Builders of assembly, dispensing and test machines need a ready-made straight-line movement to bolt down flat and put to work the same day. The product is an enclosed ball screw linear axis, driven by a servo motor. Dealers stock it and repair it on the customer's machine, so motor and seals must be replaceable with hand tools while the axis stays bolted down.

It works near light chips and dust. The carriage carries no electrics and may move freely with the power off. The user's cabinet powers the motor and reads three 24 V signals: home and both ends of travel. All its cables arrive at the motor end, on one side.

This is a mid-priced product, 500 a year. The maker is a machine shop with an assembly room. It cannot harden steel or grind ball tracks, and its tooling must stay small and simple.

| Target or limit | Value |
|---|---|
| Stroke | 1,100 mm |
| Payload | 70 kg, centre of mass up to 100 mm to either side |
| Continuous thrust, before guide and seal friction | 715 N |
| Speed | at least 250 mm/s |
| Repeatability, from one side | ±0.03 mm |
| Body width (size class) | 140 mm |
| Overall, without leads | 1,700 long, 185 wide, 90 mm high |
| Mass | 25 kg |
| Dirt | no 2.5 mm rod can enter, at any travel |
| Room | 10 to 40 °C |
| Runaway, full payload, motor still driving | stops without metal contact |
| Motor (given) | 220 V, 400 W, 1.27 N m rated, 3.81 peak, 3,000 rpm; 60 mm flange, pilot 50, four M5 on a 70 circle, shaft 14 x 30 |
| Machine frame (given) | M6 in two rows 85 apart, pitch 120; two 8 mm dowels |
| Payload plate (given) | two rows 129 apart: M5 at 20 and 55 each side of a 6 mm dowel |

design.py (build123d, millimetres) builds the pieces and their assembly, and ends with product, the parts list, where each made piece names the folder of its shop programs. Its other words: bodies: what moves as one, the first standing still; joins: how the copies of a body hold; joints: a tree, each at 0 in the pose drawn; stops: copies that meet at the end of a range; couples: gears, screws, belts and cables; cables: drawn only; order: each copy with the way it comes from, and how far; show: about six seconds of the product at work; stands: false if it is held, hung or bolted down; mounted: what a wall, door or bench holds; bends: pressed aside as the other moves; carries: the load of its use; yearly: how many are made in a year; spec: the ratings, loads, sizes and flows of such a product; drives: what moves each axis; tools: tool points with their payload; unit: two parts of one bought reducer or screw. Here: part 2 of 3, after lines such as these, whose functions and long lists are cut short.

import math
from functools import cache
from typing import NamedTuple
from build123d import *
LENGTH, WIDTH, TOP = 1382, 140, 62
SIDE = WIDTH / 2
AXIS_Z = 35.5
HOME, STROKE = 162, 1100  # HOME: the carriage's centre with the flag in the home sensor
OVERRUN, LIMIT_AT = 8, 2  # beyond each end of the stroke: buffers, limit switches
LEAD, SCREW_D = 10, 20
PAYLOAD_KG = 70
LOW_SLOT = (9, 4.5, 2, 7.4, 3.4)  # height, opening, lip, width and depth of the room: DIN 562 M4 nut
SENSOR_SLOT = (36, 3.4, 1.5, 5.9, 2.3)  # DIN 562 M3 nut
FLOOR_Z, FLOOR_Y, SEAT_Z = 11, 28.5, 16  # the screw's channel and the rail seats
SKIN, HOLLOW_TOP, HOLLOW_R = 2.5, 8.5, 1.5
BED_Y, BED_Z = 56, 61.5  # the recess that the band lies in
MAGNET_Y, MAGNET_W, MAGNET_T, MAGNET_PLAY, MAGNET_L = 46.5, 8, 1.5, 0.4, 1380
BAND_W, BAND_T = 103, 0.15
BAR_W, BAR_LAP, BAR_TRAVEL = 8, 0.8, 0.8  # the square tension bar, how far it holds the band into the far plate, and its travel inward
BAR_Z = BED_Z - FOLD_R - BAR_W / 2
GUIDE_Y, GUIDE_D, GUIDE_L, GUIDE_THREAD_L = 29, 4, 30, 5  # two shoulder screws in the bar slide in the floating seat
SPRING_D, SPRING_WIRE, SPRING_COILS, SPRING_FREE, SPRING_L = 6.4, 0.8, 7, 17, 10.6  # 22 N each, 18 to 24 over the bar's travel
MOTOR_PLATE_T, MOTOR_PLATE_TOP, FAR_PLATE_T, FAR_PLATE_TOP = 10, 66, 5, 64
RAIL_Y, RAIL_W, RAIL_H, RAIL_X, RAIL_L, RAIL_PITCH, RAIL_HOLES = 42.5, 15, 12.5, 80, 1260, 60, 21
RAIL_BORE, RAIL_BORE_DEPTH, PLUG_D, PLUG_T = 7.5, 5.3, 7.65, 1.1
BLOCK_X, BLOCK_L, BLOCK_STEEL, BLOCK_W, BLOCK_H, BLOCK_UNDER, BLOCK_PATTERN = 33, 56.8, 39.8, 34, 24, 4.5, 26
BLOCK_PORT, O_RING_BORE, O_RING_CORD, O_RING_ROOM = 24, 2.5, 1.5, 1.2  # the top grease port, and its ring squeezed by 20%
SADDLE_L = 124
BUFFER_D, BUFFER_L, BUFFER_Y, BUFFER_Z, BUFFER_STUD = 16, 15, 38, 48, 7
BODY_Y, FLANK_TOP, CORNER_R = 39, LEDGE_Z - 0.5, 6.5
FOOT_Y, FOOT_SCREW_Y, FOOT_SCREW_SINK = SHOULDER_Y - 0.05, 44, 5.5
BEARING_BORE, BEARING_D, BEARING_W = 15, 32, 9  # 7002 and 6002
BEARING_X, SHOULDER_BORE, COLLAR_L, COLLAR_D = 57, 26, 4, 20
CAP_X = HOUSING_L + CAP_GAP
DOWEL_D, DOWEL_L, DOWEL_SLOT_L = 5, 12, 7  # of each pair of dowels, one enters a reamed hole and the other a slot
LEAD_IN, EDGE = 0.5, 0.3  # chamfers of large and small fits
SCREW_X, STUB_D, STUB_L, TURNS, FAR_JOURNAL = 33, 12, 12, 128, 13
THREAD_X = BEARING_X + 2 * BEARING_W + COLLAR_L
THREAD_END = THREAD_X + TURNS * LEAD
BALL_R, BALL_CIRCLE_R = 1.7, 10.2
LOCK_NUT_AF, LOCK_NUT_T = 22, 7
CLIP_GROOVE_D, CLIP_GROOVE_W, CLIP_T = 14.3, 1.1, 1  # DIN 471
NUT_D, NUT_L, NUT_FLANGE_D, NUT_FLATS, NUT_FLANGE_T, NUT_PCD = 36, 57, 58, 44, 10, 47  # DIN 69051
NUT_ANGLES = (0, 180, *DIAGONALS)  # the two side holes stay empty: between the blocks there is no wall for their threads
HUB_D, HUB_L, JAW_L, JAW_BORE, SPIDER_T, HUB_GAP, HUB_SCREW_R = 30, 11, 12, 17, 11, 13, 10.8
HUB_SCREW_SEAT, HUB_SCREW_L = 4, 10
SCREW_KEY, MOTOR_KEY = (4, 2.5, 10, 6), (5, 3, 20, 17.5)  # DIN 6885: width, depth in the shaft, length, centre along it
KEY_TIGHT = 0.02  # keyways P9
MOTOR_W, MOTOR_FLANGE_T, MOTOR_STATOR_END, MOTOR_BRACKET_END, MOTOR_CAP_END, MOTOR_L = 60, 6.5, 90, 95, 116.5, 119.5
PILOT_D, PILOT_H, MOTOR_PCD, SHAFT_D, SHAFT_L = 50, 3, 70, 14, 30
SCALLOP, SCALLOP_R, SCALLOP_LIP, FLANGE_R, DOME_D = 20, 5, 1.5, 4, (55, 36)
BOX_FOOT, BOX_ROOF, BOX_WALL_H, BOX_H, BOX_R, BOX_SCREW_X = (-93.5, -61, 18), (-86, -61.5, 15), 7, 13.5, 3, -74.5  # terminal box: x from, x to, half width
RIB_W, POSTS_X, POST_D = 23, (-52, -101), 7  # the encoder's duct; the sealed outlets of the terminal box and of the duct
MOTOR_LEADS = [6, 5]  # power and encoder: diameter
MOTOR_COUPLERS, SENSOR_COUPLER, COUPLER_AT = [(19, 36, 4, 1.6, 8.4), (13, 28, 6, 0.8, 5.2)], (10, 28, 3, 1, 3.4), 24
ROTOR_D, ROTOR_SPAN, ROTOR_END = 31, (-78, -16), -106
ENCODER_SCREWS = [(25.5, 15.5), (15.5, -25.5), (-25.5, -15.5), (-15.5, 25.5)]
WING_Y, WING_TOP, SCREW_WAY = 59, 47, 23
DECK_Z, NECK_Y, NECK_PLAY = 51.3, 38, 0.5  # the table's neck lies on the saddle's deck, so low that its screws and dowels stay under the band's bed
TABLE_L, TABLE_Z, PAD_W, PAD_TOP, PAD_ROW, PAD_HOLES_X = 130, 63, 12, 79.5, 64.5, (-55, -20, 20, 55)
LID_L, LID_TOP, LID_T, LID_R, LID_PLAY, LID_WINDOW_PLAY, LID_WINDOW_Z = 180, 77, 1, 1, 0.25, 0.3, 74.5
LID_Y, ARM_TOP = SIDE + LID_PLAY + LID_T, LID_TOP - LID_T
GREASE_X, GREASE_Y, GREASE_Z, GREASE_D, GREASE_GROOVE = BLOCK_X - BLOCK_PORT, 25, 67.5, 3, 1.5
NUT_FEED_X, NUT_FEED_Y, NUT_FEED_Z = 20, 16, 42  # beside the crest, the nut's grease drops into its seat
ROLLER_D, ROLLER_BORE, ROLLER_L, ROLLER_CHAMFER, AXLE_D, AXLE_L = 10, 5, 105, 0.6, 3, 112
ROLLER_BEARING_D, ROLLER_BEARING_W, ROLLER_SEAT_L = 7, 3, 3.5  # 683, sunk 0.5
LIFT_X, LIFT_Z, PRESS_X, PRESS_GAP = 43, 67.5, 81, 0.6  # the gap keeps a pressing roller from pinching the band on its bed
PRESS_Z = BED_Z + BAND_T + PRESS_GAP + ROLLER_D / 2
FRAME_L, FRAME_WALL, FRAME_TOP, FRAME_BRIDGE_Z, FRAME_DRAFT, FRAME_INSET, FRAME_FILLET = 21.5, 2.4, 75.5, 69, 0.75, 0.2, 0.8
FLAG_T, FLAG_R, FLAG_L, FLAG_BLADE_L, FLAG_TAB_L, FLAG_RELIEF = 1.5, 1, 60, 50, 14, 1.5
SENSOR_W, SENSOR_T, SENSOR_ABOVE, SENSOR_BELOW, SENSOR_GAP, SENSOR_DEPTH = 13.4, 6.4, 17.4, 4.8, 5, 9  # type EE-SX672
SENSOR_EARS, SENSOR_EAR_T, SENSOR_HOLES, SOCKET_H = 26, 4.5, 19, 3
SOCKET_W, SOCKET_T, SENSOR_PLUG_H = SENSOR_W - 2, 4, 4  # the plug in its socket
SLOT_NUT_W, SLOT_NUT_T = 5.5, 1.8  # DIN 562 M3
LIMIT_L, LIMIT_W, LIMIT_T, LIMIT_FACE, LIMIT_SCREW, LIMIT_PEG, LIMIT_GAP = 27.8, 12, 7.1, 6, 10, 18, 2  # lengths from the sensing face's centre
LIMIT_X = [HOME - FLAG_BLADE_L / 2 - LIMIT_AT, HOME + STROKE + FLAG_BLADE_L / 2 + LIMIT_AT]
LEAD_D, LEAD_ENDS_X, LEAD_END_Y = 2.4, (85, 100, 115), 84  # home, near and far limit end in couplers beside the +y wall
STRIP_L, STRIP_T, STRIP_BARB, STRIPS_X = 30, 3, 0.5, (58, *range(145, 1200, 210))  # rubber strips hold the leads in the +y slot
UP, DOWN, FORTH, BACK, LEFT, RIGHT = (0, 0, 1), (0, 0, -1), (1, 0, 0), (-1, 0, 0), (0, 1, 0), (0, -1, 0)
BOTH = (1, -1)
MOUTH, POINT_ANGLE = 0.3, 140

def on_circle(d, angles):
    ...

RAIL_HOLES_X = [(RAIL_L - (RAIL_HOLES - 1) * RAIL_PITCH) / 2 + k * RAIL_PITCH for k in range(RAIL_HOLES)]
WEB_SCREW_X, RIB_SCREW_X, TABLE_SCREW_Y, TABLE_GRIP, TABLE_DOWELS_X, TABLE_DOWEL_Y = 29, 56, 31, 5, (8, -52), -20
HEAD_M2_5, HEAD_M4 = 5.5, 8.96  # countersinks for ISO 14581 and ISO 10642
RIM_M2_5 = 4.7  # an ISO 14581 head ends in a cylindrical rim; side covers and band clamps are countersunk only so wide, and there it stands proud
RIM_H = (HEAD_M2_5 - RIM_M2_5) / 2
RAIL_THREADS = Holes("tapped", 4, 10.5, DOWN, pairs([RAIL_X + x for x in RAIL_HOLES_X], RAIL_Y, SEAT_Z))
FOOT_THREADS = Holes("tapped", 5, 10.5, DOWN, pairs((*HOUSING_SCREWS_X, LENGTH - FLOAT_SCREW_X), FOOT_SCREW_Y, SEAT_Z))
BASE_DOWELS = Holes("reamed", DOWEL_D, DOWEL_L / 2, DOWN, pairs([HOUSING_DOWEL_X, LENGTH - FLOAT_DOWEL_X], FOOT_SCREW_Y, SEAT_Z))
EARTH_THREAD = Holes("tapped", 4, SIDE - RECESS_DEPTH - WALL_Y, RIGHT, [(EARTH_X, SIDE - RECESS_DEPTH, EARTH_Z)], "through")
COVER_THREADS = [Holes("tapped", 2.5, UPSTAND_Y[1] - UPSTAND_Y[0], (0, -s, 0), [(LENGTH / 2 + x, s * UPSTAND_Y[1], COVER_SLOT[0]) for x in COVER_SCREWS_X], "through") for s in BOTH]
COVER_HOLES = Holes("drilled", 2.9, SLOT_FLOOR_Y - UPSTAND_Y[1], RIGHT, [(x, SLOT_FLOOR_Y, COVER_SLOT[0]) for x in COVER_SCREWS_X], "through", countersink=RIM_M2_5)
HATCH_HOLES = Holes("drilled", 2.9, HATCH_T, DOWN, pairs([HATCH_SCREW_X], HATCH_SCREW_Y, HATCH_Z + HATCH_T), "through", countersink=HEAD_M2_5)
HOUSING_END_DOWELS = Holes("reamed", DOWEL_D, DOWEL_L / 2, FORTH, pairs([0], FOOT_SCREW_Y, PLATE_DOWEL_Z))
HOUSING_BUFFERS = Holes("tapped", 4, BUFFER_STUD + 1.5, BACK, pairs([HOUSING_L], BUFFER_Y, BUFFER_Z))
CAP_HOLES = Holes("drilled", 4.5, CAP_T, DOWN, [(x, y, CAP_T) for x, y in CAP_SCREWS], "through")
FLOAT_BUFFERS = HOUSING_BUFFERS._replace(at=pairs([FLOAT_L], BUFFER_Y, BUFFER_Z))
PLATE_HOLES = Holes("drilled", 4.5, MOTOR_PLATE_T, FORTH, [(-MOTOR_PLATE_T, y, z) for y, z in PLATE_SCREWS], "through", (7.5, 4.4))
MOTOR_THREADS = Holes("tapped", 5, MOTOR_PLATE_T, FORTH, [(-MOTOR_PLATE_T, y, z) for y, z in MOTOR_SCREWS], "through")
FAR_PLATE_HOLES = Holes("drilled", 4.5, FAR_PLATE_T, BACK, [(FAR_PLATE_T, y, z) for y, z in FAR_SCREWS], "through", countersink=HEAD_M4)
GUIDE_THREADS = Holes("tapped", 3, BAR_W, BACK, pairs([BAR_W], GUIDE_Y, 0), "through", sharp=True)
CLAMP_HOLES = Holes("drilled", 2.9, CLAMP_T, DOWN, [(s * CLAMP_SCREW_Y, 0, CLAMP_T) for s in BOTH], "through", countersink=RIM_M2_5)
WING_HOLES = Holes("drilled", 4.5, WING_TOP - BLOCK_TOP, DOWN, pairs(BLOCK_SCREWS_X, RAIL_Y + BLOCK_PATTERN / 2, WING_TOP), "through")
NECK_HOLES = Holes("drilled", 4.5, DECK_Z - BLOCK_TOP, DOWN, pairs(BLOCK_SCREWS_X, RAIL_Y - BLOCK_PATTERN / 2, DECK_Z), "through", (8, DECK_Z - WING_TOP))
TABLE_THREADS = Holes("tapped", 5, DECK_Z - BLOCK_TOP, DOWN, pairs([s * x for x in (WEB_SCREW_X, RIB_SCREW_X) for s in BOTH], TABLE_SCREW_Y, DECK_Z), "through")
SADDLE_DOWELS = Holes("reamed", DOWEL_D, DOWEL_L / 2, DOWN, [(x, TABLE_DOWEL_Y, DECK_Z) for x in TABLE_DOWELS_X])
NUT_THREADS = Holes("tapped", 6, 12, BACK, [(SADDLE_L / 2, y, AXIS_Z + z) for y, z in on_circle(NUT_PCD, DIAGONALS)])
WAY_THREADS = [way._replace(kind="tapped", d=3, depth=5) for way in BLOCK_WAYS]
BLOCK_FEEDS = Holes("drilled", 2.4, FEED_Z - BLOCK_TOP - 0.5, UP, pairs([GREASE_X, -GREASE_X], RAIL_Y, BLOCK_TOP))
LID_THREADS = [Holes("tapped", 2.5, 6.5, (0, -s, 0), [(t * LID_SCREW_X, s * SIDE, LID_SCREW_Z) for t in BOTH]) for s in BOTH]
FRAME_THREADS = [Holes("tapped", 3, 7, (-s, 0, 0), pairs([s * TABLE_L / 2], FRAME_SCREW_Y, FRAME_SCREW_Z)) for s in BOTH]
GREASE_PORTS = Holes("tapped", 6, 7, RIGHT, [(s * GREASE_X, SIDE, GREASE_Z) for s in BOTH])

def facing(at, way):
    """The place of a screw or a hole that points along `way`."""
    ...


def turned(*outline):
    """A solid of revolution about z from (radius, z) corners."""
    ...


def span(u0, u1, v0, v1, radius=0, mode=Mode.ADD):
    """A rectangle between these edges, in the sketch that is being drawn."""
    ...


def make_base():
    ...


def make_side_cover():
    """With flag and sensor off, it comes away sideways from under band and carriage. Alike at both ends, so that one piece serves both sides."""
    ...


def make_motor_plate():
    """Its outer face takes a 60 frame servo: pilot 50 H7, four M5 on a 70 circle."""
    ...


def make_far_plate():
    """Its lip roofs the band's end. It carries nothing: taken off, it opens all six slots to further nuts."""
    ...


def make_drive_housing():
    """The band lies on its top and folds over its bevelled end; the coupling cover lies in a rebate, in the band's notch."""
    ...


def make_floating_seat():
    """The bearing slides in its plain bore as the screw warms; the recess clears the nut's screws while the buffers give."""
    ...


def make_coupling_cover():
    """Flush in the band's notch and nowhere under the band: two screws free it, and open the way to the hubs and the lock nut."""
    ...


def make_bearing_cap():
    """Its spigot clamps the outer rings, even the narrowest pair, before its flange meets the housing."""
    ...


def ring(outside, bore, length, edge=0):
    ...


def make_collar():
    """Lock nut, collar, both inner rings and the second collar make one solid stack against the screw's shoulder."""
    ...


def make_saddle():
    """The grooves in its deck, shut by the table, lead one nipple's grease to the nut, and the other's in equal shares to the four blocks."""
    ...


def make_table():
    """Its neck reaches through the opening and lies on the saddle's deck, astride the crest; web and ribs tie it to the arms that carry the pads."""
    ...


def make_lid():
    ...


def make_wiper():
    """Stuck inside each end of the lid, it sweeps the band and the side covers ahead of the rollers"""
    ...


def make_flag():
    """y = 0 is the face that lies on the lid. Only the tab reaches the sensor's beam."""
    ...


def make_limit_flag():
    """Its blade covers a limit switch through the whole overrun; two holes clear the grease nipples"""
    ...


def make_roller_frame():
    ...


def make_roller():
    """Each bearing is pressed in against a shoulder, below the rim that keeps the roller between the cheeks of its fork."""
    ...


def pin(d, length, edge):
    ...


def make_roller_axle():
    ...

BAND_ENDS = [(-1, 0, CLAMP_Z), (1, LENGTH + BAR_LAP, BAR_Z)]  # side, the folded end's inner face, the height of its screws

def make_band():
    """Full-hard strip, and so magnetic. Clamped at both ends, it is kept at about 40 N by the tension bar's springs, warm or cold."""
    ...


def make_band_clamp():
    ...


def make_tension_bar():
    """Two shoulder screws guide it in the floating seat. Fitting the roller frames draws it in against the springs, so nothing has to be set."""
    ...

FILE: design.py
def make_band_spring():
    return ring(SPRING_D, SPRING_D - 2 * SPRING_WIRE, SPRING_L)


def make_magnet_strip():
    with BuildPart() as part:
        Box(MAGNET_L, MAGNET_W, MAGNET_T, align=(Align.CENTER, Align.CENTER, Align.MAX))
    return part.part


# ================================================================ bought: guides and screw
def rail_section(play=0):
    half, waist = RAIL_W / 2 + play, RAIL_W / 2 - 2 + play
    side = [(half, 0), (half, 3.5), (waist, 5.2), (waist, 7), (half, 8.7), (half, RAIL_H - 1.5), (half - 1.5, RAIL_H + play)]
    with BuildSketch() as section:
        Polygon(*side, *[(-y, z) for y, z in reversed(side)], align=None)
    return section.sketch


def make_rail():
    with BuildPart() as part:
        extrude(Plane.YZ * rail_section(), amount=RAIL_L, dir=FORTH)
        with Locations(*[(x, 0, RAIL_H) for x in RAIL_HOLES_X]):
            CounterBoreHole(4.5 / 2, RAIL_BORE / 2, RAIL_BORE_DEPTH, RAIL_H)
    return part.part


BLOCK_THREADS = [(s * BLOCK_PATTERN / 2, t * BLOCK_PATTERN / 2) for s in BOTH for t in BOTH]


def make_guide_block():
    """Steel body, and ball returns with wipers at both ends; the one toward -x takes grease from above."""
    with BuildPart() as part:
        with BuildSketch(Plane.YZ):
            span(-BLOCK_W / 2, BLOCK_W / 2, BLOCK_UNDER, BLOCK_H)
        extrude(amount=BLOCK_STEEL / 2, both=True)
        with BuildSketch(Plane.YZ):
            span(0.4 - BLOCK_W / 2, BLOCK_W / 2 - 0.4, BLOCK_UNDER, BLOCK_H - 0.6, 2)
        extrude(amount=BLOCK_L / 2, both=True)
        extrude(Plane.YZ * rail_section(0.04), amount=BLOCK_L, both=True, mode=Mode.SUBTRACT)
        with Locations(*[(x, y, BLOCK_H) for x, y in BLOCK_THREADS]):
            Hole(2, 6)
        with Locations((-BLOCK_PORT, 0, BLOCK_H)):
            CounterBoreHole(0.75, O_RING_BORE / 2 + O_RING_CORD + 0.1, O_RING_ROOM, 4)
    return part.part


def make_port_ring():
    with BuildPart() as part:
        Torus((O_RING_BORE + O_RING_CORD) / 2, O_RING_CORD / 2)
    return part.part


def keyway(shaft_d, width, depth, length, at):
    """Cuts a DIN 6885 keyway on the +x side of a shaft along z."""
    with Locations(Plane((shaft_d / 2 - depth, 0, at), x_dir=UP, z_dir=FORTH)):
        add(parallel_key(width - KEY_TIGHT, length), mode=Mode.SUBTRACT)


def parallel_key(width, length):
    with BuildPart() as part:
        with BuildSketch():
            SlotOverall(length, width)
        extrude(amount=width)
    return part.part


def ball_track():
    """The rolled length: one turn of the right-hand ball groove, repeated."""
    edge = math.acos((BALL_CIRCLE_R - SCREW_D / 2) / BALL_R)
    groove = []
    for k in range(9):
        across = edge * (k / 4 - 1)
        radius, angle = BALL_CIRCLE_R - BALL_R * math.cos(across), 2 * math.pi * BALL_R * math.sin(across) / LEAD
        groove.append((radius * math.cos(angle), radius * math.sin(angle)))
    with BuildSketch() as section:
        with BuildLine():
            Spline(*groove)
            ThreePointArc(groove[-1], (-SCREW_D / 2, 0), groove[0])
        make_face()
    turn = Solid.extrude_linear_with_rotation(section.face(), (0, 0, 0), (0, 0, LEAD), 360)
    first, last = turn.faces().filter_by(GeomType.PLANE).sort_by(Axis.Z)
    flanks = turn.faces().filter_by(GeomType.PLANE, reverse=True)
    return Solid(Shell([first, *[Pos(0, 0, k * LEAD) * f for k in range(TURNS) for f in flanks], Pos(0, 0, (TURNS - 1) * LEAD) * last]))


def make_ball_screw():
    """z = 0 is the coupling end; the supplier turns and grinds the ends."""
    stub, journal, start, end = STUB_D / 2, BEARING_BORE / 2, THREAD_X - SCREW_X, THREAD_END - SCREW_X
    clip, track = end + BEARING_W, ball_track()
    with BuildPart() as part:
        add(turned((0, 0), (stub - LEAD_IN, 0), (stub, LEAD_IN), (stub, STUB_L - LEAD_IN), (journal - LEAD_IN, STUB_L - LEAD_IN), (journal, STUB_L), (journal, start), (0, start)))
        keyway(STUB_D, *SCREW_KEY)
        with Locations((0, 0, start)):
            add(track, clean=False)
        add(turned((0, end), (journal, end), (journal, clip), (CLIP_GROOVE_D / 2, clip), (CLIP_GROOVE_D / 2, clip + CLIP_GROOVE_W), (journal, clip + CLIP_GROOVE_W),
                   (journal, end + FAR_JOURNAL - LEAD_IN), (journal - LEAD_IN, end + FAR_JOURNAL), (0, end + FAR_JOURNAL)), clean=False)
    return part.part


def make_ball_nut():
    """x = 0 is the flange's bearing face."""
    with BuildPart() as part:
        with BuildSketch(Plane.YZ):
            Circle(NUT_D / 2 - 0.015)
        extrude(amount=NUT_FLANGE_T - NUT_L)
        chamfer(part.edges().sort_by(Axis.X)[0], LEAD_IN)
        with BuildSketch(Plane.YZ):
            Circle(NUT_FLANGE_D / 2)
            Rectangle(NUT_FLANGE_D, NUT_FLATS, mode=Mode.INTERSECT)
            with Locations(*on_circle(NUT_PCD, NUT_ANGLES)):
                Circle(6.6 / 2, mode=Mode.SUBTRACT)
        extrude(amount=NUT_FLANGE_T)
        with BuildSketch(Plane.YZ):
            Circle(SCREW_D / 2 + 0.2)
        extrude(amount=NUT_L, both=True, mode=Mode.SUBTRACT)
        inlet = math.sqrt((NUT_D / 2) ** 2 - NUT_FEED_Y ** 2)
        with Locations(facing((NUT_FEED_X - SADDLE_L / 2, NUT_FEED_Y, inlet), (0, -NUT_FEED_Y, -inlet))):
            Hole(GREASE_D / 2, NUT_D / 2)
    return part.part


@cache
def bearing(bore, outside, width, inner_d):
    """Inner and outer ring; the shields and the row of balls, as one bead in the inner raceway, are drawn with the outer one"""
    r, shield, edge, land = outside / 2, outside / 2 - (inner_d - bore) / 2, width / 30, inner_d / 2
    inside, middle, race, dip = land + 0.05, width / 2, width / 5, (inner_d - bore) / 6
    inner = turned((bore / 2, edge), (bore / 2 + edge, 0), (land, 0), (land, middle - race), (land - dip, middle), (land, middle + race), (land, width),
                   (bore / 2 + edge, width), (bore / 2, width - edge))
    outer = turned((inside, 0.3), (shield, 0.3), (shield, 0), (r - edge, 0), (r, edge), (r, width - edge), (r - edge, width), (shield, width), (shield, width - 0.3),
                   (inside, width - 0.3), (inside, middle + race), (inside - dip, middle), (inside, middle - race))
    return inner, outer


def make_lock_nut():
    with BuildPart() as part:
        with BuildSketch():
            Rectangle(LOCK_NUT_AF, LOCK_NUT_AF)
            Circle(14, mode=Mode.INTERSECT)
            Circle(BEARING_BORE / 2, mode=Mode.SUBTRACT)
        extrude(amount=LOCK_NUT_T)
        with Locations(facing((LOCK_NUT_AF / 2, 0, LOCK_NUT_T / 2), BACK)):
            Hole(1.5, LOCK_NUT_AF / 2)
    return part.part


def make_circlip():
    with BuildPart() as part:
        with BuildSketch():
            with Locations((-0.4, 0)):
                Circle(9)
            span(6, 10.7, -3.8, 3.8, 1.5)
            Circle(CLIP_GROOVE_D / 2, mode=Mode.SUBTRACT)
            span(0, 12, -0.5, 0.5, mode=Mode.SUBTRACT)
            with Locations((9, 2.1), (9, -2.1)):
                Circle(0.85, mode=Mode.SUBTRACT)
        extrude(amount=CLIP_T)
    return part.part


def sectors(inner_d, angles, play=0):
    """The coupling's jaws, or the spider's legs: 30 degrees each."""
    with BuildSketch() as sketch:
        for a in angles:
            Polygon((0, 0), *on_circle(2 * HUB_D, (a - 15 + play, a + 15 - play)), align=None)
        Circle(HUB_D / 2, mode=Mode.INTERSECT)
        Circle(inner_d / 2, mode=Mode.SUBTRACT)
    return sketch.sketch


def hub(bore, key, jaws):
    """Jaws toward +z, keyway toward +x, slit toward +y; the clamp screw goes in from +x."""
    with BuildPart() as part:
        with BuildSketch():
            Circle(HUB_D / 2)
            Circle(bore / 2, mode=Mode.SUBTRACT)
            span(0, bore / 2 + key[0] - key[1] + 0.2, -key[0] / 2, key[0] / 2, mode=Mode.SUBTRACT)
            span(-0.5, 0.5, 0, HUB_D, mode=Mode.SUBTRACT)
        extrude(amount=HUB_L)
        extrude(Plane.XY.offset(HUB_L) * sectors(JAW_BORE, jaws), amount=JAW_L, dir=UP)
        with Locations(facing((HUB_D / 2, HUB_SCREW_R, HUB_L / 2), BACK)):
            CounterBoreHole(1.7, 3, HUB_D / 2 - HUB_SCREW_SEAT, HUB_D / 2)
            Hole(1.5, HUB_D)
    return part.part


def make_spider():
    with BuildPart() as part:
        extrude(sectors(JAW_BORE - 2, range(30, 360, 60)), amount=SPIDER_T, dir=UP)
        add(ring(JAW_BORE - 0.4, 9, SPIDER_T))
        with Locations(*[(x, y, SPIDER_T / 2) for x, y in on_circle(HUB_D - 6, range(30, 360, 60))]):  # pips that keep the hubs apart
            Cylinder(1.2, HUB_GAP)
    return part.part


def make_buffer():
    return turned((0, -BUFFER_STUD), (2, -BUFFER_STUD), (2, 0), (BUFFER_D / 2, 0), (BUFFER_D / 2, BUFFER_L - LEAD_IN), (BUFFER_D / 2 - LEAD_IN, BUFFER_L), (0, BUFFER_L))


def make_grease_nipple():
    """Funnel type, DIN 3405, M6."""
    with BuildPart() as part:
        with BuildSketch():
            RegularPolygon(3.5, 6, major_radius=False)
        extrude(amount=3)
        with BuildSketch():
            Circle(3)
        extrude(amount=-5)
        add(turned((0, -5), (1, -5), (1, 1.5), (2.5, 3), (0, 3)), mode=Mode.SUBTRACT)
    return part.part


# ================================================================ bought: motor and sensors
def motor_section(width):
    """A square with a scallop in each corner, through which a key reaches the flange's screws."""
    half = width / 2
    with BuildSketch() as section:
        Rectangle(width, width)
        for s in BOTH:
            for t in BOTH:
                span(s * SCALLOP, s * width, t * SCALLOP, t * width, SCALLOP_R, Mode.SUBTRACT)
        chamfer([v for v in section.vertices() if math.isclose(max(abs(v.X), abs(v.Y)), half)], SCALLOP_LIP)
    return section.sketch


def box_plan(x0, x1, half):
    with BuildSketch() as plan:
        span(x0, x1, -half, half)
        fillet(plan.vertices().group_by(Axis.X)[-1], BOX_R)
    return plan.sketch


def make_servo_case():
    """x = 0 is the flange's face, and the axis is x."""
    top, dome_h, gasket = MOTOR_W / 2, MOTOR_L - MOTOR_CAP_END, MOTOR_BRACKET_END + 1
    pilot = turned((0, 0), (PILOT_D / 2 - 0.015, 0), (PILOT_D / 2 - 0.015, PILOT_H - LEAD_IN), (PILOT_D / 2 - LEAD_IN, PILOT_H), (0, PILOT_H))
    dome = turned((0, 0), (DOME_D[0] / 2, 0), (DOME_D[1] / 2, dome_h), (0, dome_h))
    room = turned((0, ROTOR_END - 2), (SHAFT_D / 2 + 0.05, ROTOR_END - 2), (SHAFT_D / 2 + 0.05, ROTOR_SPAN[0] - 0.1), (ROTOR_D / 2 + 0.5, ROTOR_SPAN[0] - 0.1),
                  (ROTOR_D / 2 + 0.5, ROTOR_SPAN[1] + 0.1), (SHAFT_D / 2 + 0.05, ROTOR_SPAN[1] + 0.1), (SHAFT_D / 2 + 0.05, PILOT_H), (0, PILOT_H))
    with BuildPart() as part:
        # Flange, with two notches to lever it off by
        with BuildSketch(Plane.YZ):
            RectangleRounded(MOTOR_W, MOTOR_W, FLANGE_R)
            with PolarLocations(MOTOR_PCD / 2, 4, 45):
                Circle(5.5 / 2, mode=Mode.SUBTRACT)
        extrude(amount=-MOTOR_FLANGE_T)
        with BuildSketch(Plane.YZ):
            span(-top, 1.5 - top, 13, 21)
            span(13, 21, top - 1.5, top)
        extrude(amount=-2.5, mode=Mode.SUBTRACT)
        with Locations(facing((0, 0, 0), BACK)):
            add(pilot)
        # Stator, rear bracket, gasket and encoder cap
        for start, end, width in ((MOTOR_FLANGE_T, MOTOR_STATOR_END, MOTOR_W - 0.6), (MOTOR_STATOR_END, MOTOR_BRACKET_END, MOTOR_W),
                                  (MOTOR_BRACKET_END, gasket, MOTOR_W - 1.6), (gasket, MOTOR_CAP_END, MOTOR_W)):
            extrude(Plane.YZ.offset(-start) * motor_section(width), amount=end - start, dir=BACK)
        with BuildSketch(Plane.XZ.offset(top)):
            span(-gasket - 4, -gasket, 13, SCALLOP)
        extrude(amount=-1, mode=Mode.SUBTRACT)
        with Locations(facing((-MOTOR_CAP_END, 0, 0), FORTH)):
            add(dome)
        with Locations(*[facing((-MOTOR_CAP_END, y, z), FORTH) for y, z in ENCODER_SCREWS]):
            Hole(2.5 / 2, 9)
        # The encoder's duct, with the rib that runs down to the dome
        with BuildSketch(Plane.XZ):
            Polygon((-MOTOR_L, 0), (-gasket, 0), (-gasket, top + 2), (-109, top + 9.5), (-112.5, top + 8.5), (1 - MOTOR_L, top + 5.5), (-MOTOR_L, top + 0.5), align=None)
        extrude(amount=RIB_W / 2, both=True)
        # Terminal box, its two sunk screws and its spout; the outlets of the power and the encoder lead
        eaves = Plane.XY.offset(top + BOX_WALL_H)
        extrude(eaves * box_plan(*BOX_FOOT), amount=BOX_WALL_H + 1, dir=DOWN)
        loft([eaves * box_plan(*BOX_FOOT), Plane.XY.offset(top + BOX_H) * box_plan(*BOX_ROOF)])
        with BuildSketch(eaves):
            with Locations(*[(BOX_SCREW_X, s * (BOX_FOOT[2] + 1)) for s in BOTH]):
                SlotOverall(14, 6.5, rotation=90)
        extrude(amount=BOX_H, mode=Mode.SUBTRACT)
        with BuildSketch(eaves):
            with Locations(*[(BOX_SCREW_X, s * BOX_ROOF[2]) for s in BOTH]):
                Circle(2.2)
        extrude(amount=2)
        with BuildSketch(Plane.XY.offset(top - 1)):
            with Locations((POSTS_X[0] - 4, 0)):
                SlotOverall(19, POST_D + 2.5)
        extrude(amount=BOX_WALL_H + 2)
        with BuildSketch(Plane.XY.offset(top)):
            with Locations(*[(x, 0) for x in POSTS_X]):
                Circle(POST_D / 2)
        extrude(amount=BOX_H)
        with Locations(facing((0, 0, 0), BACK)):
            add(room, mode=Mode.SUBTRACT)
    return part.part


def coupler(d, length, pins, pin_d, pin_circle):
    """A keyed round plug on a lead's end, which comes in at z = 0."""
    r = d / 2
    with BuildPart() as part:
        add(turned((0, 0), (r - 2.5, 0), (r - 1, 7), (r - 1, length - 10), (r, length - 10), (r, length), (0, length)))
        with BuildSketch(Plane.XY.offset(length)):
            Circle(r - 1.5)
            span(r - 2.5, r, -0.7, 0.7, mode=Mode.SUBTRACT)
            with PolarLocations(pin_circle / 2, pins, 180 / pins):
                Circle(pin_d / 2, mode=Mode.SUBTRACT)
        extrude(amount=-8, mode=Mode.SUBTRACT)
    return part.part


def make_servo_rotor():
    """z = 0 is the flange's face."""
    shaft = SHAFT_D / 2
    with BuildPart() as part:
        add(turned((0, ROTOR_END), (shaft, ROTOR_END), (shaft, ROTOR_SPAN[0]), (ROTOR_D / 2, ROTOR_SPAN[0]), (ROTOR_D / 2, ROTOR_SPAN[1]), (shaft, ROTOR_SPAN[1]),
                   (shaft, SHAFT_L - LEAD_IN), (shaft - LEAD_IN, SHAFT_L), (0, SHAFT_L)))
        keyway(SHAFT_D, *MOTOR_KEY)
    return part.part


def socket_room():
    """The home sensor's keyed socket round its four pins"""
    with BuildSketch() as room:
        Trapezoid(SOCKET_W - 1, SOCKET_T - 1.6, 75)
        with GridLocations(2.5, 1, 4, 1):
            Circle(0.4, mode=Mode.SUBTRACT)
    return Plane((0, -SENSOR_W / 2, -SENSOR_BELOW - SOCKET_H), x_dir=LEFT, z_dir=UP) * room.sketch


def make_home_sensor():
    """The origin lies between its screws, on the base's side."""
    with BuildPart() as part:
        with BuildSketch(Plane.YZ):
            span(-SENSOR_W, 0, -SENSOR_BELOW, SENSOR_ABOVE)
            span(-(SENSOR_W + SENSOR_GAP) / 2, (SENSOR_GAP - SENSOR_W) / 2, SENSOR_ABOVE - SENSOR_DEPTH, SENSOR_ABOVE, mode=Mode.SUBTRACT)
        extrude(amount=SENSOR_T / 2, both=True)
        with Locations((0, -SENSOR_W / 2, -SENSOR_BELOW - SOCKET_H / 2)):
            Box(SOCKET_T, SOCKET_W, SOCKET_H)
        extrude(socket_room(), amount=SOCKET_H, dir=UP, mode=Mode.SUBTRACT)
        with BuildSketch(Plane.XZ):
            RectangleRounded(SENSOR_EARS, SENSOR_T, 1)
            with GridLocations(SENSOR_HOLES, 1, 2, 1):
                Circle(1.6, mode=Mode.SUBTRACT)
        extrude(amount=SENSOR_EAR_T)
    return part.part


def make_sensor_plug():
    """Drawn on the home sensor's origin"""
    with BuildPart() as part:
        with Locations((0, -SENSOR_W / 2, -SENSOR_BELOW - SOCKET_H - SENSOR_PLUG_H / 2)):
            Box(SOCKET_T, SOCKET_W, SENSOR_PLUG_H)
        extrude(socket_room(), amount=SOCKET_H, dir=UP)
    return part.part


def make_limit_switch():
    """The origin lies under the centre of its sensing face; a peg rides in the slot and keeps it straight."""
    with BuildPart() as part:
        with BuildSketch():
            span(LIMIT_FACE - LIMIT_L, LIMIT_FACE, -LIMIT_W / 2, LIMIT_W / 2, 0.5)
        extrude(amount=LIMIT_T)
        with Locations((-LIMIT_SCREW, 0, LIMIT_T)):
            CounterBoreHole(1.6, 3.1, LIMIT_T - SENSOR_EAR_T, LIMIT_T)
        with BuildSketch():
            with Locations((-LIMIT_PEG, 0)):
                Circle(SENSOR_SLOT[1] / 2 - 0.2)
        extrude(amount=-SENSOR_SLOT[2])
    return part.part


def make_slot_strip():
    """Its barbs snap in behind the slot's lips, and its back presses a lead on the slot's floor."""
    neck, lip = LOW_SLOT[1] / 2, LOW_SLOT[2]
    side = [(0, neck), (-lip, neck), (-lip, neck + STRIP_BARB), (-STRIP_T, neck - STRIP_BARB)]
    with BuildPart() as part:
        with BuildSketch(Plane.YZ):
            Polygon(*side, *[(y, -z) for y, z in reversed(side)], align=None)
        extrude(amount=STRIP_L / 2, both=True)
    return part.part


def make_slot_nut():
    with BuildPart() as part:
        with BuildSketch():
            Rectangle(SLOT_NUT_W, SLOT_NUT_W)
            Circle(1.5, mode=Mode.SUBTRACT)
        extrude(amount=SLOT_NUT_T)
    return part.part


# ================================================================ bought: screws
def socket_screw(d, length, head, key, top, key_depth):
    """head: its (radius, z) corners from the shank outward and up."""
    tip = 0.12 * d
    with BuildPart() as part:
        add(turned((0, -length), (d / 2 - tip, -length), (d / 2, tip - length), *head, (0, top)))
        with BuildSketch(Plane.XY.offset(top)):
            RegularPolygon(key / 2, 6, major_radius=False)
        extrude(amount=-key_depth, mode=Mode.SUBTRACT)
    return part.part


@cache
def cap_screw(d, length):
    """ISO 4762."""
    head, key = {2.5: (4.5, 2), 3: (5.5, 2.5), 4: (7, 3), 5: (8.5, 4), 6: (10, 5)}[d]
    return socket_screw(d, length, [(d / 2, 0), (head / 2, 0), (head / 2, 0.9 * d), (head / 2 - 0.1 * d, d)], key, d, 0.55 * d)


@cache
def button_screw(d, length):
    """ISO 7380."""
    head, high, key = {2.5: (4.7, 1.5, 1.5), 3: (5.7, 1.65, 2), 4: (7.6, 2.2, 2.5)}[d]
    r = head / 2
    return socket_screw(d, length, [(d / 2, 0), (r, 0), (r, 0.15 * high), (0.9 * r, 0.42 * high), (0.7 * r, 0.76 * high), (0.45 * r, high)], key, high, 0.6 * high)


@cache
def countersunk_screw(d, length):
    """ISO 14581 in M2.5, ISO 10642 in M4."""
    head, rim, key = {2.5: (HEAD_M2_5, [(RIM_M2_5 / 2, -RIM_H), (RIM_M2_5 / 2, 0)], 2), 4: (HEAD_M4, [(HEAD_M4 / 2, 0)], 2.5)}[d]
    return socket_screw(d, length, [(d / 2, (d - head) / 2), *rim], key, 0, 0.44 * d)


def make_tension_screw():
    """A shoulder screw with an M3 thread; z = 0 is under the head."""
    return socket_screw(3, GUIDE_L + GUIDE_THREAD_L, [(1.5, -GUIDE_L), (GUIDE_D / 2, -GUIDE_L), (GUIDE_D / 2, 0), (3.5, 0), (3.5, 3)], 2.5, 3, 1.8)


def make_earth_screw():
    """M4 x 6 with a captive toothed washer, which bites through the anodising; z = 0 is under the washer."""
    with BuildPart() as part:
        add(ring(8, 3.9, 1))
        with PolarLocations(4, 12):
            Box(2, 0.5, 2, mode=Mode.SUBTRACT)
        with Locations((0, 0, 1)):
            add(button_screw(4, 6))
    return part.part


def set_screw(d, length):
    """ISO 4026."""
    return socket_screw(d, length, [(d / 2, 0)], d / 2, 0, 0.4 * length)


# ================================================================ assembly
def on_axis(x, turn=0):
    """A round piece on the screw's axis: its z along x, its x up."""
    return Location(Plane((x, 0, AXIS_Z), x_dir=UP, z_dir=FORTH)) * Rot(0, 0, turn)


def screws(screw, holes, place=Location(), above=0):
    """A screw at each of the holes, its head `above` their mouths."""
    return [place * facing(at, holes.way) * Pos(0, 0, above) * screw for at in holes.at]


def lead(*corners, d=LEAD_D):
    """A lead through these corners, each rounded to a little over three diameters."""
    points, radius = [Vector(c) for c in corners], 3.3 * d
    way = [(points[0], (points[1] - points[0]).normalized())]
    for before, corner, after in zip(points, points[1:], points[2:]):
        u, v = (corner - before).normalized(), (after - corner).normalized()
        half = math.radians(u.get_angle(v)) / 2
        middle = corner + (v - u).normalized() * radius * (1 / math.cos(half) - 1)
        way += [(corner - u * radius * math.tan(half), u), (middle, (u + v).normalized()), (corner + v * radius * math.tan(half), v)]
    way.append((points[-1], (points[-1] - points[-2]).normalized()))
    return {"d": d, "finish": "black rubber", "through": [["frame", [round(c, 2) for c in at], [round(c, 3) for c in heading]] for at, heading in way]}


def motor_lead_way(x, d, coupler_d):
    """Out of the motor's +y side, well below the payload face, aslant down to the floor, and along it to the lead's coupler."""
    start, drop = Vector(x - MOTOR_PLATE_T, MOTOR_W / 2 + BOX_H, AXIS_Z), AXIS_Z - coupler_d / 2
    out = start + Vector(0, 2 * d, 0)
    low = out + Vector(0, drop, -drop)
    return start, out, low, low + Vector(0, COUPLER_AT, 0)


def each(name, *numbers):
    """The names of copies: each("Rail", 2) are the first two, each("Rail", 3, 4) the third to the fourth."""
    first, last = numbers if len(numbers) == 2 else (1, numbers[0])
    return [f"{name}-{k}" for k in range(first, last + 1)]


def put(copies, way=None, travel=30):
    step = {"put": [copies] if isinstance(copies, str) else copies}
    return {**step, "from": list(way), "travel": travel} if way else step


def thread(male, d, pitch, start, end):
    return {"male": male, "d": d, "pitch": pitch, "from": list(start), "to": list(end)}


ROLLERS = [(-LIFT_X, LIFT_Z), (LIFT_X, LIFT_Z), (-PRESS_X, PRESS_Z), (PRESS_X, PRESS_Z)]
MOTOR_WAYS = [motor_lead_way(x, d, size[0]) for x, d, size in zip(POSTS_X, MOTOR_LEADS, MOTOR_COUPLERS)]
LEAD_ENDS = [(x, LEAD_END_Y, SENSOR_COUPLER[0] / 2) for x in LEAD_ENDS_X]

if __name__ == "__main__":
    carriage, far_end, half_turn = Pos(HOME, 0, 0), Pos(LENGTH, 0, 0) * Rot(0, 0, 180), Rot(0, 0, 180)
    sides = [Location(), half_turn]
    motor_face = -MOTOR_PLATE_T
    motor_hub_at = on_axis(motor_face + SHAFT_L - HUB_L)
    screw_hub_at = on_axis(SCREW_X + HUB_L) * Rot(180, 0, 0)
    fixed_x = [BEARING_X, BEARING_X + BEARING_W]
    lock_nut_x = BEARING_X - COLLAR_L - LOCK_NUT_T
    rollers_at = [Location(Plane((HOME + x, 0, z), x_dir=FORTH, z_dir=LEFT)) for x, z in ROLLERS]
    roller_bearings_at = [at * Pos(0, 0, z) for at in rollers_at for z in (ROLLER_SEAT_L - ROLLER_BEARING_W - ROLLER_L / 2, ROLLER_L / 2 - ROLLER_SEAT_L)]

    far_plate_at = Pos(LENGTH, 0, 0)
    bar_at = far_end * Pos(-BAR_LAP, 0, BAR_Z)
    clamps_at = [Location(Plane((end + s * BAND_T, 0, z), x_dir=LEFT, z_dir=(s, 0, 0))) for s, end, z in BAND_ENDS]
    couplers_at = [Location(Plane(end, z_dir=end - low)) for *_, low, end in MOTOR_WAYS]
    sensor_at = Pos(HOME, -SIDE, SENSOR_SLOT[0])
    sensor_screws = [(HOME + s * SENSOR_HOLES / 2, -1) for s in BOTH]  # x, side
    limit_screws = [(x - LIMIT_SCREW, 1) for x in LIMIT_X]

    cover, magnet, rail, block, plug = make_side_cover(), make_magnet_strip(), make_rail(), make_guide_block(), pin(PLUG_D, PLUG_T, 0.2)
    collar, buffer, dowel, strip, slot_nut = make_collar(), make_buffer(), pin(DOWEL_D, DOWEL_L, LEAD_IN), make_slot_strip(), make_slot_nut()
    frame, roller, axle, wiper, limit = make_roller_frame(), make_roller(), make_roller_axle(), make_wiper(), make_limit_switch()
    clamp, spring, sensor_coupler = make_band_clamp(), make_band_spring(), coupler(*SENSOR_COUPLER)
    big_inner, big_outer = bearing(BEARING_BORE, BEARING_D, BEARING_W, 20.4)
    small_inner, small_outer = bearing(AXLE_D, ROLLER_BEARING_D, ROLLER_BEARING_W, 4.3)

    assembly = Compound(children=[
        Location() * make_base(),  # Base-1
        *[Pos(LENGTH / 2, 0, 0) * side * cover for side in sides],  # Side cover
        *[Pos(LENGTH / 2, s * MAGNET_Y, BED_Z) * magnet for s in BOTH],  # Magnet strip
        *[s for holes in COVER_THREADS for s in screws(countersunk_screw(2.5, 6), holes, above=COVER_HOLES.depth + RIM_H)],  # Cover screw
        Location() * make_motor_plate(),  # Motor plate-1
        *screws(cap_screw(4, 16), PLATE_HOLES, above=-PLATE_HOLES.counterbore[1]),  # Motor plate screw
        far_plate_at * make_far_plate(),  # Far plate-1
        *screws(countersunk_screw(4, 12), FAR_PLATE_HOLES, far_plate_at),  # Far plate screw
        *[Pos(RAIL_X, s * RAIL_Y, SEAT_Z) * rail for s in BOTH],  # Rail
        *screws(cap_screw(4, 16), RAIL_THREADS, above=RAIL_H - RAIL_BORE_DEPTH),  # Rail screw
        *screws(plug, RAIL_THREADS, above=RAIL_H - PLUG_T),  # Rail plug
        Location() * make_drive_housing(),  # Drive housing-1
        far_end * make_floating_seat(),  # Floating seat-1
        *screws(cap_screw(5, 45), FOOT_THREADS, above=FLANK_TOP - FOOT_SCREW_SINK - SEAT_Z),  # Foot screw
        *[*screws(dowel, BASE_DOWELS, above=-DOWEL_L / 2), *screws(dowel, HOUSING_END_DOWELS, above=-DOWEL_L / 2)],  # Housing dowel
        *[*screws(buffer, HOUSING_BUFFERS), *screws(buffer, FLOAT_BUFFERS, far_end)],  # Buffer
        Location() * make_coupling_cover(),  # Coupling cover-1
        *screws(countersunk_screw(2.5, 6), HATCH_HOLES),  # Coupling cover screw
        *[on_axis(x) * big_outer for x in fixed_x],  # Fixed bearing outer
        *[on_axis(x) * big_inner for x in fixed_x],  # Fixed bearing inner
        on_axis(CAP_X) * make_bearing_cap(),  # Bearing cap-1
        *screws(button_screw(4, 12), CAP_HOLES, on_axis(CAP_X)),  # Cap screw
        on_axis(THREAD_END) * big_outer,  # Floating bearing outer-1
        on_axis(THREAD_END) * big_inner,  # Floating bearing inner-1
        on_axis(THREAD_END + BEARING_W) * make_circlip(),  # Circlip-1
        on_axis(SCREW_X) * make_ball_screw(),  # Ball screw-1
        *[on_axis(x) * collar for x in (BEARING_X - COLLAR_L, THREAD_X - COLLAR_L)],  # Collar
        on_axis(lock_nut_x) * make_lock_nut(),  # Lock nut-1
        Pos(lock_nut_x + LOCK_NUT_T / 2, 0, AXIS_Z + BEARING_BORE / 2 + 3) * set_screw(3, 3),  # Lock screw-1
        Pos(SCREW_X + SCREW_KEY[3], 0, AXIS_Z + STUB_D / 2 - SCREW_KEY[1]) * parallel_key(SCREW_KEY[0], SCREW_KEY[2]),  # Screw key-1
        screw_hub_at * hub(STUB_D, SCREW_KEY, (60, 180, 300)),  # Screw hub-1
        on_axis(SCREW_X - (HUB_GAP + SPIDER_T) / 2) * make_spider(),  # Spider-1
        motor_hub_at * hub(SHAFT_D, MOTOR_KEY, (0, 120, 240)),  # Motor hub-1
        *[at * facing((HUB_SCREW_SEAT, HUB_SCREW_R, HUB_L / 2), BACK) * cap_screw(3, HUB_SCREW_L) for at in (screw_hub_at, motor_hub_at)],  # Hub screw
        Pos(motor_face + MOTOR_KEY[3], 0, AXIS_Z + SHAFT_D / 2 - MOTOR_KEY[1]) * parallel_key(MOTOR_KEY[0], MOTOR_KEY[2]),  # Motor key-1
        Location(Plane((motor_face, 0, AXIS_Z), x_dir=FORTH, z_dir=LEFT)) * make_servo_case(),  # Servo case-1
        on_axis(motor_face) * make_servo_rotor(),  # Servo rotor-1
        *[facing((motor_face - MOTOR_CAP_END, y, AXIS_Z + z), FORTH) * button_screw(2.5, 8) for y, z in ENCODER_SCREWS],  # Encoder cap screw
        *screws(cap_screw(5, 14), MOTOR_THREADS, above=MOTOR_FLANGE_T),  # Motor screw
        couplers_at[0] * coupler(*MOTOR_COUPLERS[0]),  # Power coupler-1
        couplers_at[1] * coupler(*MOTOR_COUPLERS[1]),  # Encoder coupler-1
        *[carriage * side * Pos(BLOCK_X, s * RAIL_Y, SEAT_Z) * block for side in sides for s in BOTH],  # Guide block
        *screws(make_port_ring(), BLOCK_FEEDS, carriage, O_RING_ROOM / 2),  # Port ring
        carriage * make_saddle(),  # Saddle-1
        *[s for holes in WAY_THREADS for s in screws(set_screw(3, 3), holes, carriage, -MOUTH)],  # Grease plug
        *[*screws(cap_screw(4, 12), WING_HOLES, carriage), *screws(cap_screw(4, 12), NECK_HOLES, carriage, WING_TOP - DECK_Z)],  # Block screw
        carriage * Pos(SADDLE_L / 2, 0, AXIS_Z) * make_ball_nut(),  # Ball nut-1
        *screws(cap_screw(6, 20), NUT_THREADS, carriage, NUT_FLANGE_T),  # Nut screw
        carriage * make_table(),  # Table-1
        *screws(dowel, SADDLE_DOWELS, carriage, -DOWEL_L / 2),  # Table dowel
        *screws(cap_screw(5, 14), TABLE_THREADS, carriage, TABLE_GRIP),  # Table screw
        *screws(make_grease_nipple(), GREASE_PORTS, carriage),  # Grease nipple
        *[carriage * side * Pos(TABLE_L / 2, 0, 0) * frame for side in reversed(sides)],  # Roller frame
        *[s for holes in reversed(FRAME_THREADS) for s in screws(cap_screw(3, 8), holes, carriage, FRAME_WALL)],  # Frame screw
        *[at * Pos(0, 0, -ROLLER_L / 2) * roller for at in rollers_at],  # Roller
        *[at * Pos(0, 0, -AXLE_L / 2) * axle for at in rollers_at],  # Roller axle
        *[at * small_outer for at in roller_bearings_at],  # Roller bearing outer
        *[at * small_inner for at in roller_bearings_at],  # Roller bearing inner
        Location() * make_band(),  # Band-1
        *[at * clamp for at in clamps_at],  # Band clamp
        *[s for at in clamps_at for s in screws(countersunk_screw(2.5, 6), CLAMP_HOLES, at, RIM_H)],  # Clamp screw
        bar_at * make_tension_bar(),  # Tension bar-1
        *screws(spring, GUIDE_THREADS, bar_at),  # Band spring
        *screws(make_tension_screw(), GUIDE_THREADS, bar_at, GUIDE_L),  # Tension screw
        carriage * make_lid(),  # Lid-1
        *[carriage * side * Pos(LID_L / 2 - LID_T, 0, BED_Z) * wiper for side in sides],  # Wiper
        carriage * Pos(0, -LID_Y, 0) * make_flag(),  # Flag-1
        carriage * half_turn * Pos(0, -LID_Y, 0) * make_limit_flag(),  # Limit flag-1
        *[s for holes in LID_THREADS for s in screws(button_screw(2.5, 8), holes, carriage, LID_Y - SIDE + FLAG_T)],  # Lid screw
        sensor_at * make_home_sensor(),  # Home sensor-1
        sensor_at * make_sensor_plug(),  # Sensor plug-1
        *[Location(Plane((x, s * (SIDE - SENSOR_SLOT[2]), SENSOR_SLOT[0]), x_dir=FORTH, z_dir=(0, -s, 0))) * slot_nut for x, s in sensor_screws + limit_screws],  # Slot nut
        *[facing((x, s * (SIDE + SENSOR_EAR_T), SENSOR_SLOT[0]), (0, -s, 0)) * button_screw(3, 8) for x, s in sensor_screws + limit_screws],  # Sensor screw
        *[Location(Plane((x, SIDE, SENSOR_SLOT[0]), x_dir=FORTH, z_dir=LEFT)) * limit for x in LIMIT_X],  # Limit switch
        *[Pos(x, SIDE, LOW_SLOT[0]) * strip for x in STRIPS_X],  # Slot strip
        *[facing(at, RIGHT) * sensor_coupler for at in LEAD_ENDS],  # Sensor coupler
        *screws(make_earth_screw(), EARTH_THREAD),  # Earth screw
    ])

ALUMINIUM, BRIGHT = "aluminium 6061-T6", "#fbfbf8 anodised aluminium"
SERVO = "AC servo motor, 60 frame, 220 V 400 W 2.7 A, 1.27 N m, 3000 rpm, 17 bit encoder, IP65, separate power and encoder leads"
BALL_SCREW = "ball screw SFU2010 C7, 1339 long, with flanged nut, free of axial play by oversize balls; ends finished and nut cross-drilled for grease to order"
THRUST_PAIR = "angular contact ball bearing 7002, sealed, one of a matched DB pair, preload 100 N"
LIMIT_LEADS = [(x + LIMIT_FACE - LIMIT_L, SIDE + LIMIT_T / 2, SENSOR_SLOT[0]) for x in LIMIT_X]
SLOT_Z, CROSS_Z, DROP_X = LOW_SLOT[0], HOLLOW_TOP - LEAD_D / 2 - 0.3, LIMIT_LEADS[1][0] - 13


def made(folder, material=ALUMINIUM, finish=BRIGHT, **more):
    return {"folder": folder, "material": material, "finish": finish, **more}


def bought(name, finish="steel", material="steel", **more):
    return {"bought": name, "finish": finish, "material": material, **more}


def roller_steps(n, *more):
    """Press both bearings into roller n."""
    bearings = [put([f"Roller bearing outer-{k}", f"Roller bearing inner-{k}"], way, 8) for k, way in ((2 * n - 1, RIGHT), (2 * n, LEFT))]
    return {"group": f"roller {n}", "steps": [put(f"Roller-{n}"), *bearings, *more]}


def frame_steps(name, n, roller):
    """Hold the roller between the cheeks of frame n, and press its axle through."""
    return {"group": name, "steps": [put(f"Roller frame-{n}"), roller_steps(roller), put(f"@roller {roller}", DOWN), put(f"Roller axle-{roller}", RIGHT, 130)]}


product = {
    "name": "Enclosed ball screw linear axis, size 140, stroke 1100",
    "yearly": 500,
    "pieces": {
        "Base": made("base", "aluminium 6063-T6"),
        "Side cover": made("side_cover", "aluminium 6063-T6"),
        "Motor plate": made("motor_plate"),
        "Far plate": made("far_plate"),
        "Drive housing": made("drive_housing"),
        "Floating seat": made("floating_seat"),
        "Coupling cover": made("coupling_cover", "aluminium 5052-H32"),
        "Bearing cap": made("bearing_cap", "free-cutting steel 11SMnPb30", "blackened steel"),
        "Collar": made("collar", "free-cutting steel 11SMnPb30", "blackened steel"),
        "Saddle": made("saddle"),
        "Table": made("table", finish="#edf2ed anodised aluminium"),
        "Lid": made("lid", "aluminium 5052-H32"),
        "Flag": made("flag", "steel DC01", "zinc steel"),
        "Limit flag": made("limit_flag", "steel DC01", "zinc steel"),
        "Roller frame": made("roller_frame", "acetal (POM)", "black plastic"),
        "Roller": made("roller", "acetal (POM)", "white plastic"),
        "Roller axle": made("roller_axle", "stainless steel 303", "stainless steel"),
        "Band": made("band", "stainless spring steel 301", "#fbfbfb stainless steel", flexible=True),
        "Tension bar": made("tension_bar", "stainless steel 304", "stainless steel"),
        "Band clamp": made("band_clamp", "stainless steel 304", "stainless steel"),
        "Band spring": made("band_spring", "spring steel", "steel"),
        "Wiper": bought("self-adhesive felt strip 10 x 2, cut to length", "grey felt", "felt", grams=1),
        "Magnet strip": bought("rubber magnet strip 8 x 1.5, cut to length", "black rubber", "rubber", grams=60),
        "Rail": bought("profile rail EGR15U, 1260 long", grams=1575),
        "Guide block": bought("linear guide block EGH15CA, class H, greased from above", grams=150, threads=[thread(False, 4, 0.7, (x, y, BLOCK_H), (x, y, BLOCK_H - 6)) for x, y in BLOCK_THREADS]),
        "Port ring": bought("O-ring 2.5 x 1.5, 70 Shore A", "black rubber", "rubber NBR", grams=0.03),
        "Rail plug": bought("rail hole plug C4", "green plastic", "acetal (POM)", grams=0.07),
        "Ball screw": bought(BALL_SCREW, grams=3000, threads=[thread(True, BEARING_BORE, 1, (0, 0, STUB_L - LEAD_IN), (0, 0, STUB_L + LOCK_NUT_T + 2))]),
        "Ball nut": bought(BALL_SCREW, grams=370),
        "Fixed bearing outer": bought(THRUST_PAIR, grams=20),
        "Fixed bearing inner": bought(THRUST_PAIR, grams=10),
        "Floating bearing outer": {"bought": "BEARING 6002"},
        "Floating bearing inner": {"bought": "BEARING 6002"},
        "Roller bearing outer": {"bought": "BEARING 683"},
        "Roller bearing inner": {"bought": "BEARING 683"},
        "Lock nut": bought("bearing lock nut M15x1", "blackened steel", grams=16, threads=[
            thread(False, BEARING_BORE, 1, (0, 0, 0), (0, 0, LOCK_NUT_T)), thread(False, 3, 0.5, (LOCK_NUT_AF / 2, 0, LOCK_NUT_T / 2), (BEARING_BORE / 2, 0, LOCK_NUT_T / 2))]),
        "Circlip": bought("circlip DIN 471 15x1", "blackened steel", "spring steel", grams=0.7, flexible=True),
        "Screw key": bought("parallel key DIN 6885 A 4x4x10", grams=1.1),
        "Motor key": bought("parallel key DIN 6885 A 5x5x20", grams=3.7),
        **{name: bought(f"jaw coupling clamp hub, size 30, bore {bore} with keyway, 7.5 N m", "aluminium", ALUMINIUM, grams=20,
                        threads=[thread(False, 3, 0.5, (-0.5, HUB_SCREW_R, HUB_L / 2), (-9, HUB_SCREW_R, HUB_L / 2))]) for name, bore in (("Screw hub", STUB_D), ("Motor hub", SHAFT_D))},
        "Spider": bought("jaw coupling spider, size 30, 98 Shore A", "red plastic", "TPU", grams=4),
        "Buffer": bought("polyurethane buffer 16 x 15 with M4 stud, 90 Shore A, 540 N/mm, 11 J", "#d08a20 plastic", "TPU", grams=5, threads=[thread(True, 4, 0.7, (0, 0, 0), (0, 0, -BUFFER_STUD))]),
        "Grease nipple": bought("funnel grease nipple DIN 3405 M6", "zinc steel", grams=2, threads=[thread(True, 6, 1, (0, 0, 0), (0, 0, -5))]),
        "Servo case": bought(SERVO, "#b4b9d4 paint", ALUMINIUM, grams=1300, threads=[thread(False, 2.5, 0.45, (-MOTOR_CAP_END, y, z), (9 - MOTOR_CAP_END, y, z)) for y, z in ENCODER_SCREWS]),
        "Servo rotor": bought(SERVO, grams=400),
        "Power coupler": bought("round cable plug, 4 pins, keyed, 250 V 10 A", "#303030 plastic", "PBT-GF30", grams=14),
        "Encoder coupler": bought("round cable plug, 6 pins, keyed, shielded, 30 V 1 A", "#303030 plastic", "PBT-GF30", grams=8),
        "Sensor coupler": bought("M8 cable plug, 3 pins, keyed, IEC 61076-2-104, 30 V 3 A", "#303030 plastic", "PBT-GF30", grams=5),
        "Sensor plug": bought("sensor plug, 4 contacts, keyed, with lead, 30 V 1 A", "#303030 plastic", "PBT-GF30", grams=0.5),
        "Slot strip": bought("barbed rubber cover strip for a 4.5 slot, cut 30 long", "black rubber", "rubber NBR", grams=0.5),
        "Earth screw": bought("earth screw M4x6 with captive toothed washer", "zinc steel", grams=1.3, threads=[thread(True, 4, 0.7, (0, 0, 0), (0, 0, -5))]),
        "Home sensor": bought("slotted optical sensor EE-SX672 with socket, 24 V 35 mA, NPN", "#a9a99a plastic", "PBT-GF30", grams=3),
        "Limit switch": bought("flat inductive proximity sensor GX-F12B, range 4, 24 V 15 mA, NPN, normally closed", "#303030 plastic", "PBT-GF30", grams=4),
        "Tension screw": bought("shoulder screw 4 x 30, M3", "stainless steel", grams=4, threads=[thread(True, 3, 0.5, (0, 0, -GUIDE_L), (0, 0, -GUIDE_L - GUIDE_THREAD_L))]),
        **{name: bought("countersunk screw ISO 14581 M2.5x6", "stainless steel", grams=0.25, threads=[thread(True, 2.5, 0.45, (0, 0, (2.5 - HEAD_M2_5) / 2), (0, 0, -6))])
           for name in ("Cover screw", "Coupling cover screw", "Clamp screw")},
        "Slot nut": bought("square nut DIN 562 M3", "zinc steel", grams=0.3, threads=[thread(False, 3, 0.5, (0, 0, 0), (0, 0, SLOT_NUT_T))]),
        # All but the earth and sensor screws go in with medium thread locker. Anaerobic sealant shuts the grease grooves between table and saddle.
        # The lock nut is tightened to 15 N m: the matched pair's rings meet at 100 N, and the rest goes through them and not through the balls.
        **{name: {"bought": size} for name, size in {
            "Rail screw": "ISO4762 M4x16", "Motor plate screw": "ISO4762 M4x16", "Cap screw": "ISO7380 M4x12", "Block screw": "ISO4762 M4x12",
            "Foot screw": "ISO4762 M5x45", "Motor screw": "ISO4762 M5x14", "Nut screw": "ISO4762 M6x20", "Table screw": "ISO4762 M5x14",
            "Hub screw": "ISO4762 M3x10", "Frame screw": "ISO4762 M3x8", "Lock screw": "ISO4026 M3x3", "Grease plug": "ISO4026 M3x3",
            "Far plate screw": "ISO10642 M4x12",
            "Lid screw": "ISO7380 M2.5x8", "Sensor screw": "ISO7380 M3x8", "Housing dowel": "ISO2338 5x12", "Table dowel": "ISO2338 5x12"}.items()},
        "Encoder cap screw": {"bought": "ISO7380 M2.5x8", "finish": "blackened steel"},
    },
    "bodies": {
        "frame": [],
        "carriage": ["Saddle-1", "Ball nut-1", "Table-1", "Lid-1", "Flag-1", "Limit flag-1", *each("Guide block", 4), *each("Block screw", 16), *each("Nut screw", 4),
                     *each("Grease nipple", 2), *each("Port ring", 4), *each("Grease plug", 4), *each("Table dowel", 2), *each("Table screw", 8), *each("Roller frame", 2),
                     *each("Frame screw", 4), *each("Roller axle", 4), *each("Roller bearing inner", 8), *each("Wiper", 2), *each("Lid screw", 4)],
        "screw": ["Ball screw-1", "Floating bearing inner-1", "Circlip-1", "Lock nut-1", "Lock screw-1", "Screw key-1", "Screw hub-1", "Spider-1", "Motor hub-1",
                  "Motor key-1", "Servo rotor-1", *each("Fixed bearing inner", 2), *each("Collar", 2), *each("Hub screw", 2)],
        **{f"roller {n}": [f"Roller-{n}", *each("Roller bearing outer", 2 * n - 1, 2 * n)] for n in range(1, 5)},
    },
    "joins": [
        *[[f"Magnet strip-{n}", f"Side cover-{n}", "glue"] for n in (1, 2)],
        *[[plug, "Saddle-1", "glue"] for plug in each("Grease plug", 4)],  # set in locking thread sealant
        *[["Band-1", f"Magnet strip-{n}", "magnet"] for n in (1, 2)],
        *[[plug, f"Rail-{k % 2 + 1}", "press"] for k, plug in enumerate(each("Rail plug", 2 * RAIL_HOLES))],
        # The dowels are m6 in H7, a light drive fit with retaining compound, drawn size on size
        *[[pin_, "Base-1", "press"] for pin_ in each("Housing dowel", 4)],
        *[[pin_, "Drive housing-1", "press"] for pin_ in each("Housing dowel", 5, 6)],
        *[[pin_, "Saddle-1", "press"] for pin_ in each("Table dowel", 2)],
        *[[f"Roller bearing outer-{k}", f"Roller-{(k + 1) // 2}", "press"] for k in range(1, 9)],
        *[[f"Roller axle-{n + 2}", f"Roller frame-{n}", "press"] for n in (1, 2)],
        *[[wiper_, "Lid-1", "glue"] for wiper_ in each("Wiper", 2)],
        ["Floating bearing inner-1", "Ball screw-1", "press"],  # on a k5 journal, drawn size on size
        ["Circlip-1", "Ball screw-1", "snap"],
        ["Screw key-1", "Ball screw-1", "press"],
        ["Motor key-1", "Servo rotor-1", "press"],
        ["Screw hub-1", "Ball screw-1", "clamp"],
        ["Motor hub-1", "Servo rotor-1", "clamp"],
        ["Sensor plug-1", "Home sensor-1", "press"],  # pushed home, it holds by the grip of its contacts
        *[[strip_, "Base-1", "snap"] for strip_ in each("Slot strip", len(STRIPS_X))],
    ],
    "joints": [
        {"name": "travel", "type": "slide", "on": "frame", "moves": "carriage", "at": [HOME, 0, AXIS_Z], "axis": FORTH, "range": [-OVERRUN, STROKE + OVERRUN]},
        {"name": "screw", "type": "hinge", "on": "frame", "moves": "screw", "at": [BEARING_X + BEARING_W, 0, AXIS_Z], "axis": FORTH},
        *[{"name": f"roller {n}", "type": "hinge", "on": "carriage", "moves": f"roller {n}", "at": [HOME + x, 0, z], "axis": LEFT} for n, (x, z) in enumerate(ROLLERS, 1)],
    ],
    # At full speed and load the drive stops within 3.1 of a limit switch, which trips 6 before the buffers. If that fails and the motor drives on at its
    # peak, a pair of buffers takes 19 J (6 of motion, 13 of thrust) in 5.9 mm, with 6.4 kN; metal would meet after 7.1 at the motor end and 8 at the far end.
    "stops": [{"joint": "travel", "at": -OVERRUN, "between": ["Saddle-1", "Buffer-1"]}, {"joint": "travel", "at": STROKE + OVERRUN, "between": ["Saddle-1", "Buffer-3"]}],
    "couples": [{"follows": "screw", "drive": "travel", "ratio": -360 / LEAD, "between": ["Ball screw-1", "Ball nut-1"], "unit": True},
                *[{"follows": f"roller {n}", "drive": "travel", "between": [f"Roller-{n}", "Band-1"], "friction": True} for n in range(1, 5)]],
    "bends": [["Band-1", roller] for roller in each("Roller", 4)],
    # 1.27 N m rated and 3.81 peak on a lead of 10, at 90%. The speed is 80% of that at which the screw whips.
    "drives": [{"joint": "travel", "by": ["Servo case-1", "Servo rotor-1"], "rated": 715, "peak": 2150, "speed": 290, "brake": False}],
    "tools": [{"on": "Table-1", "at": [HOME, 0, PAD_TOP], "payload_kg": PAYLOAD_KG}],
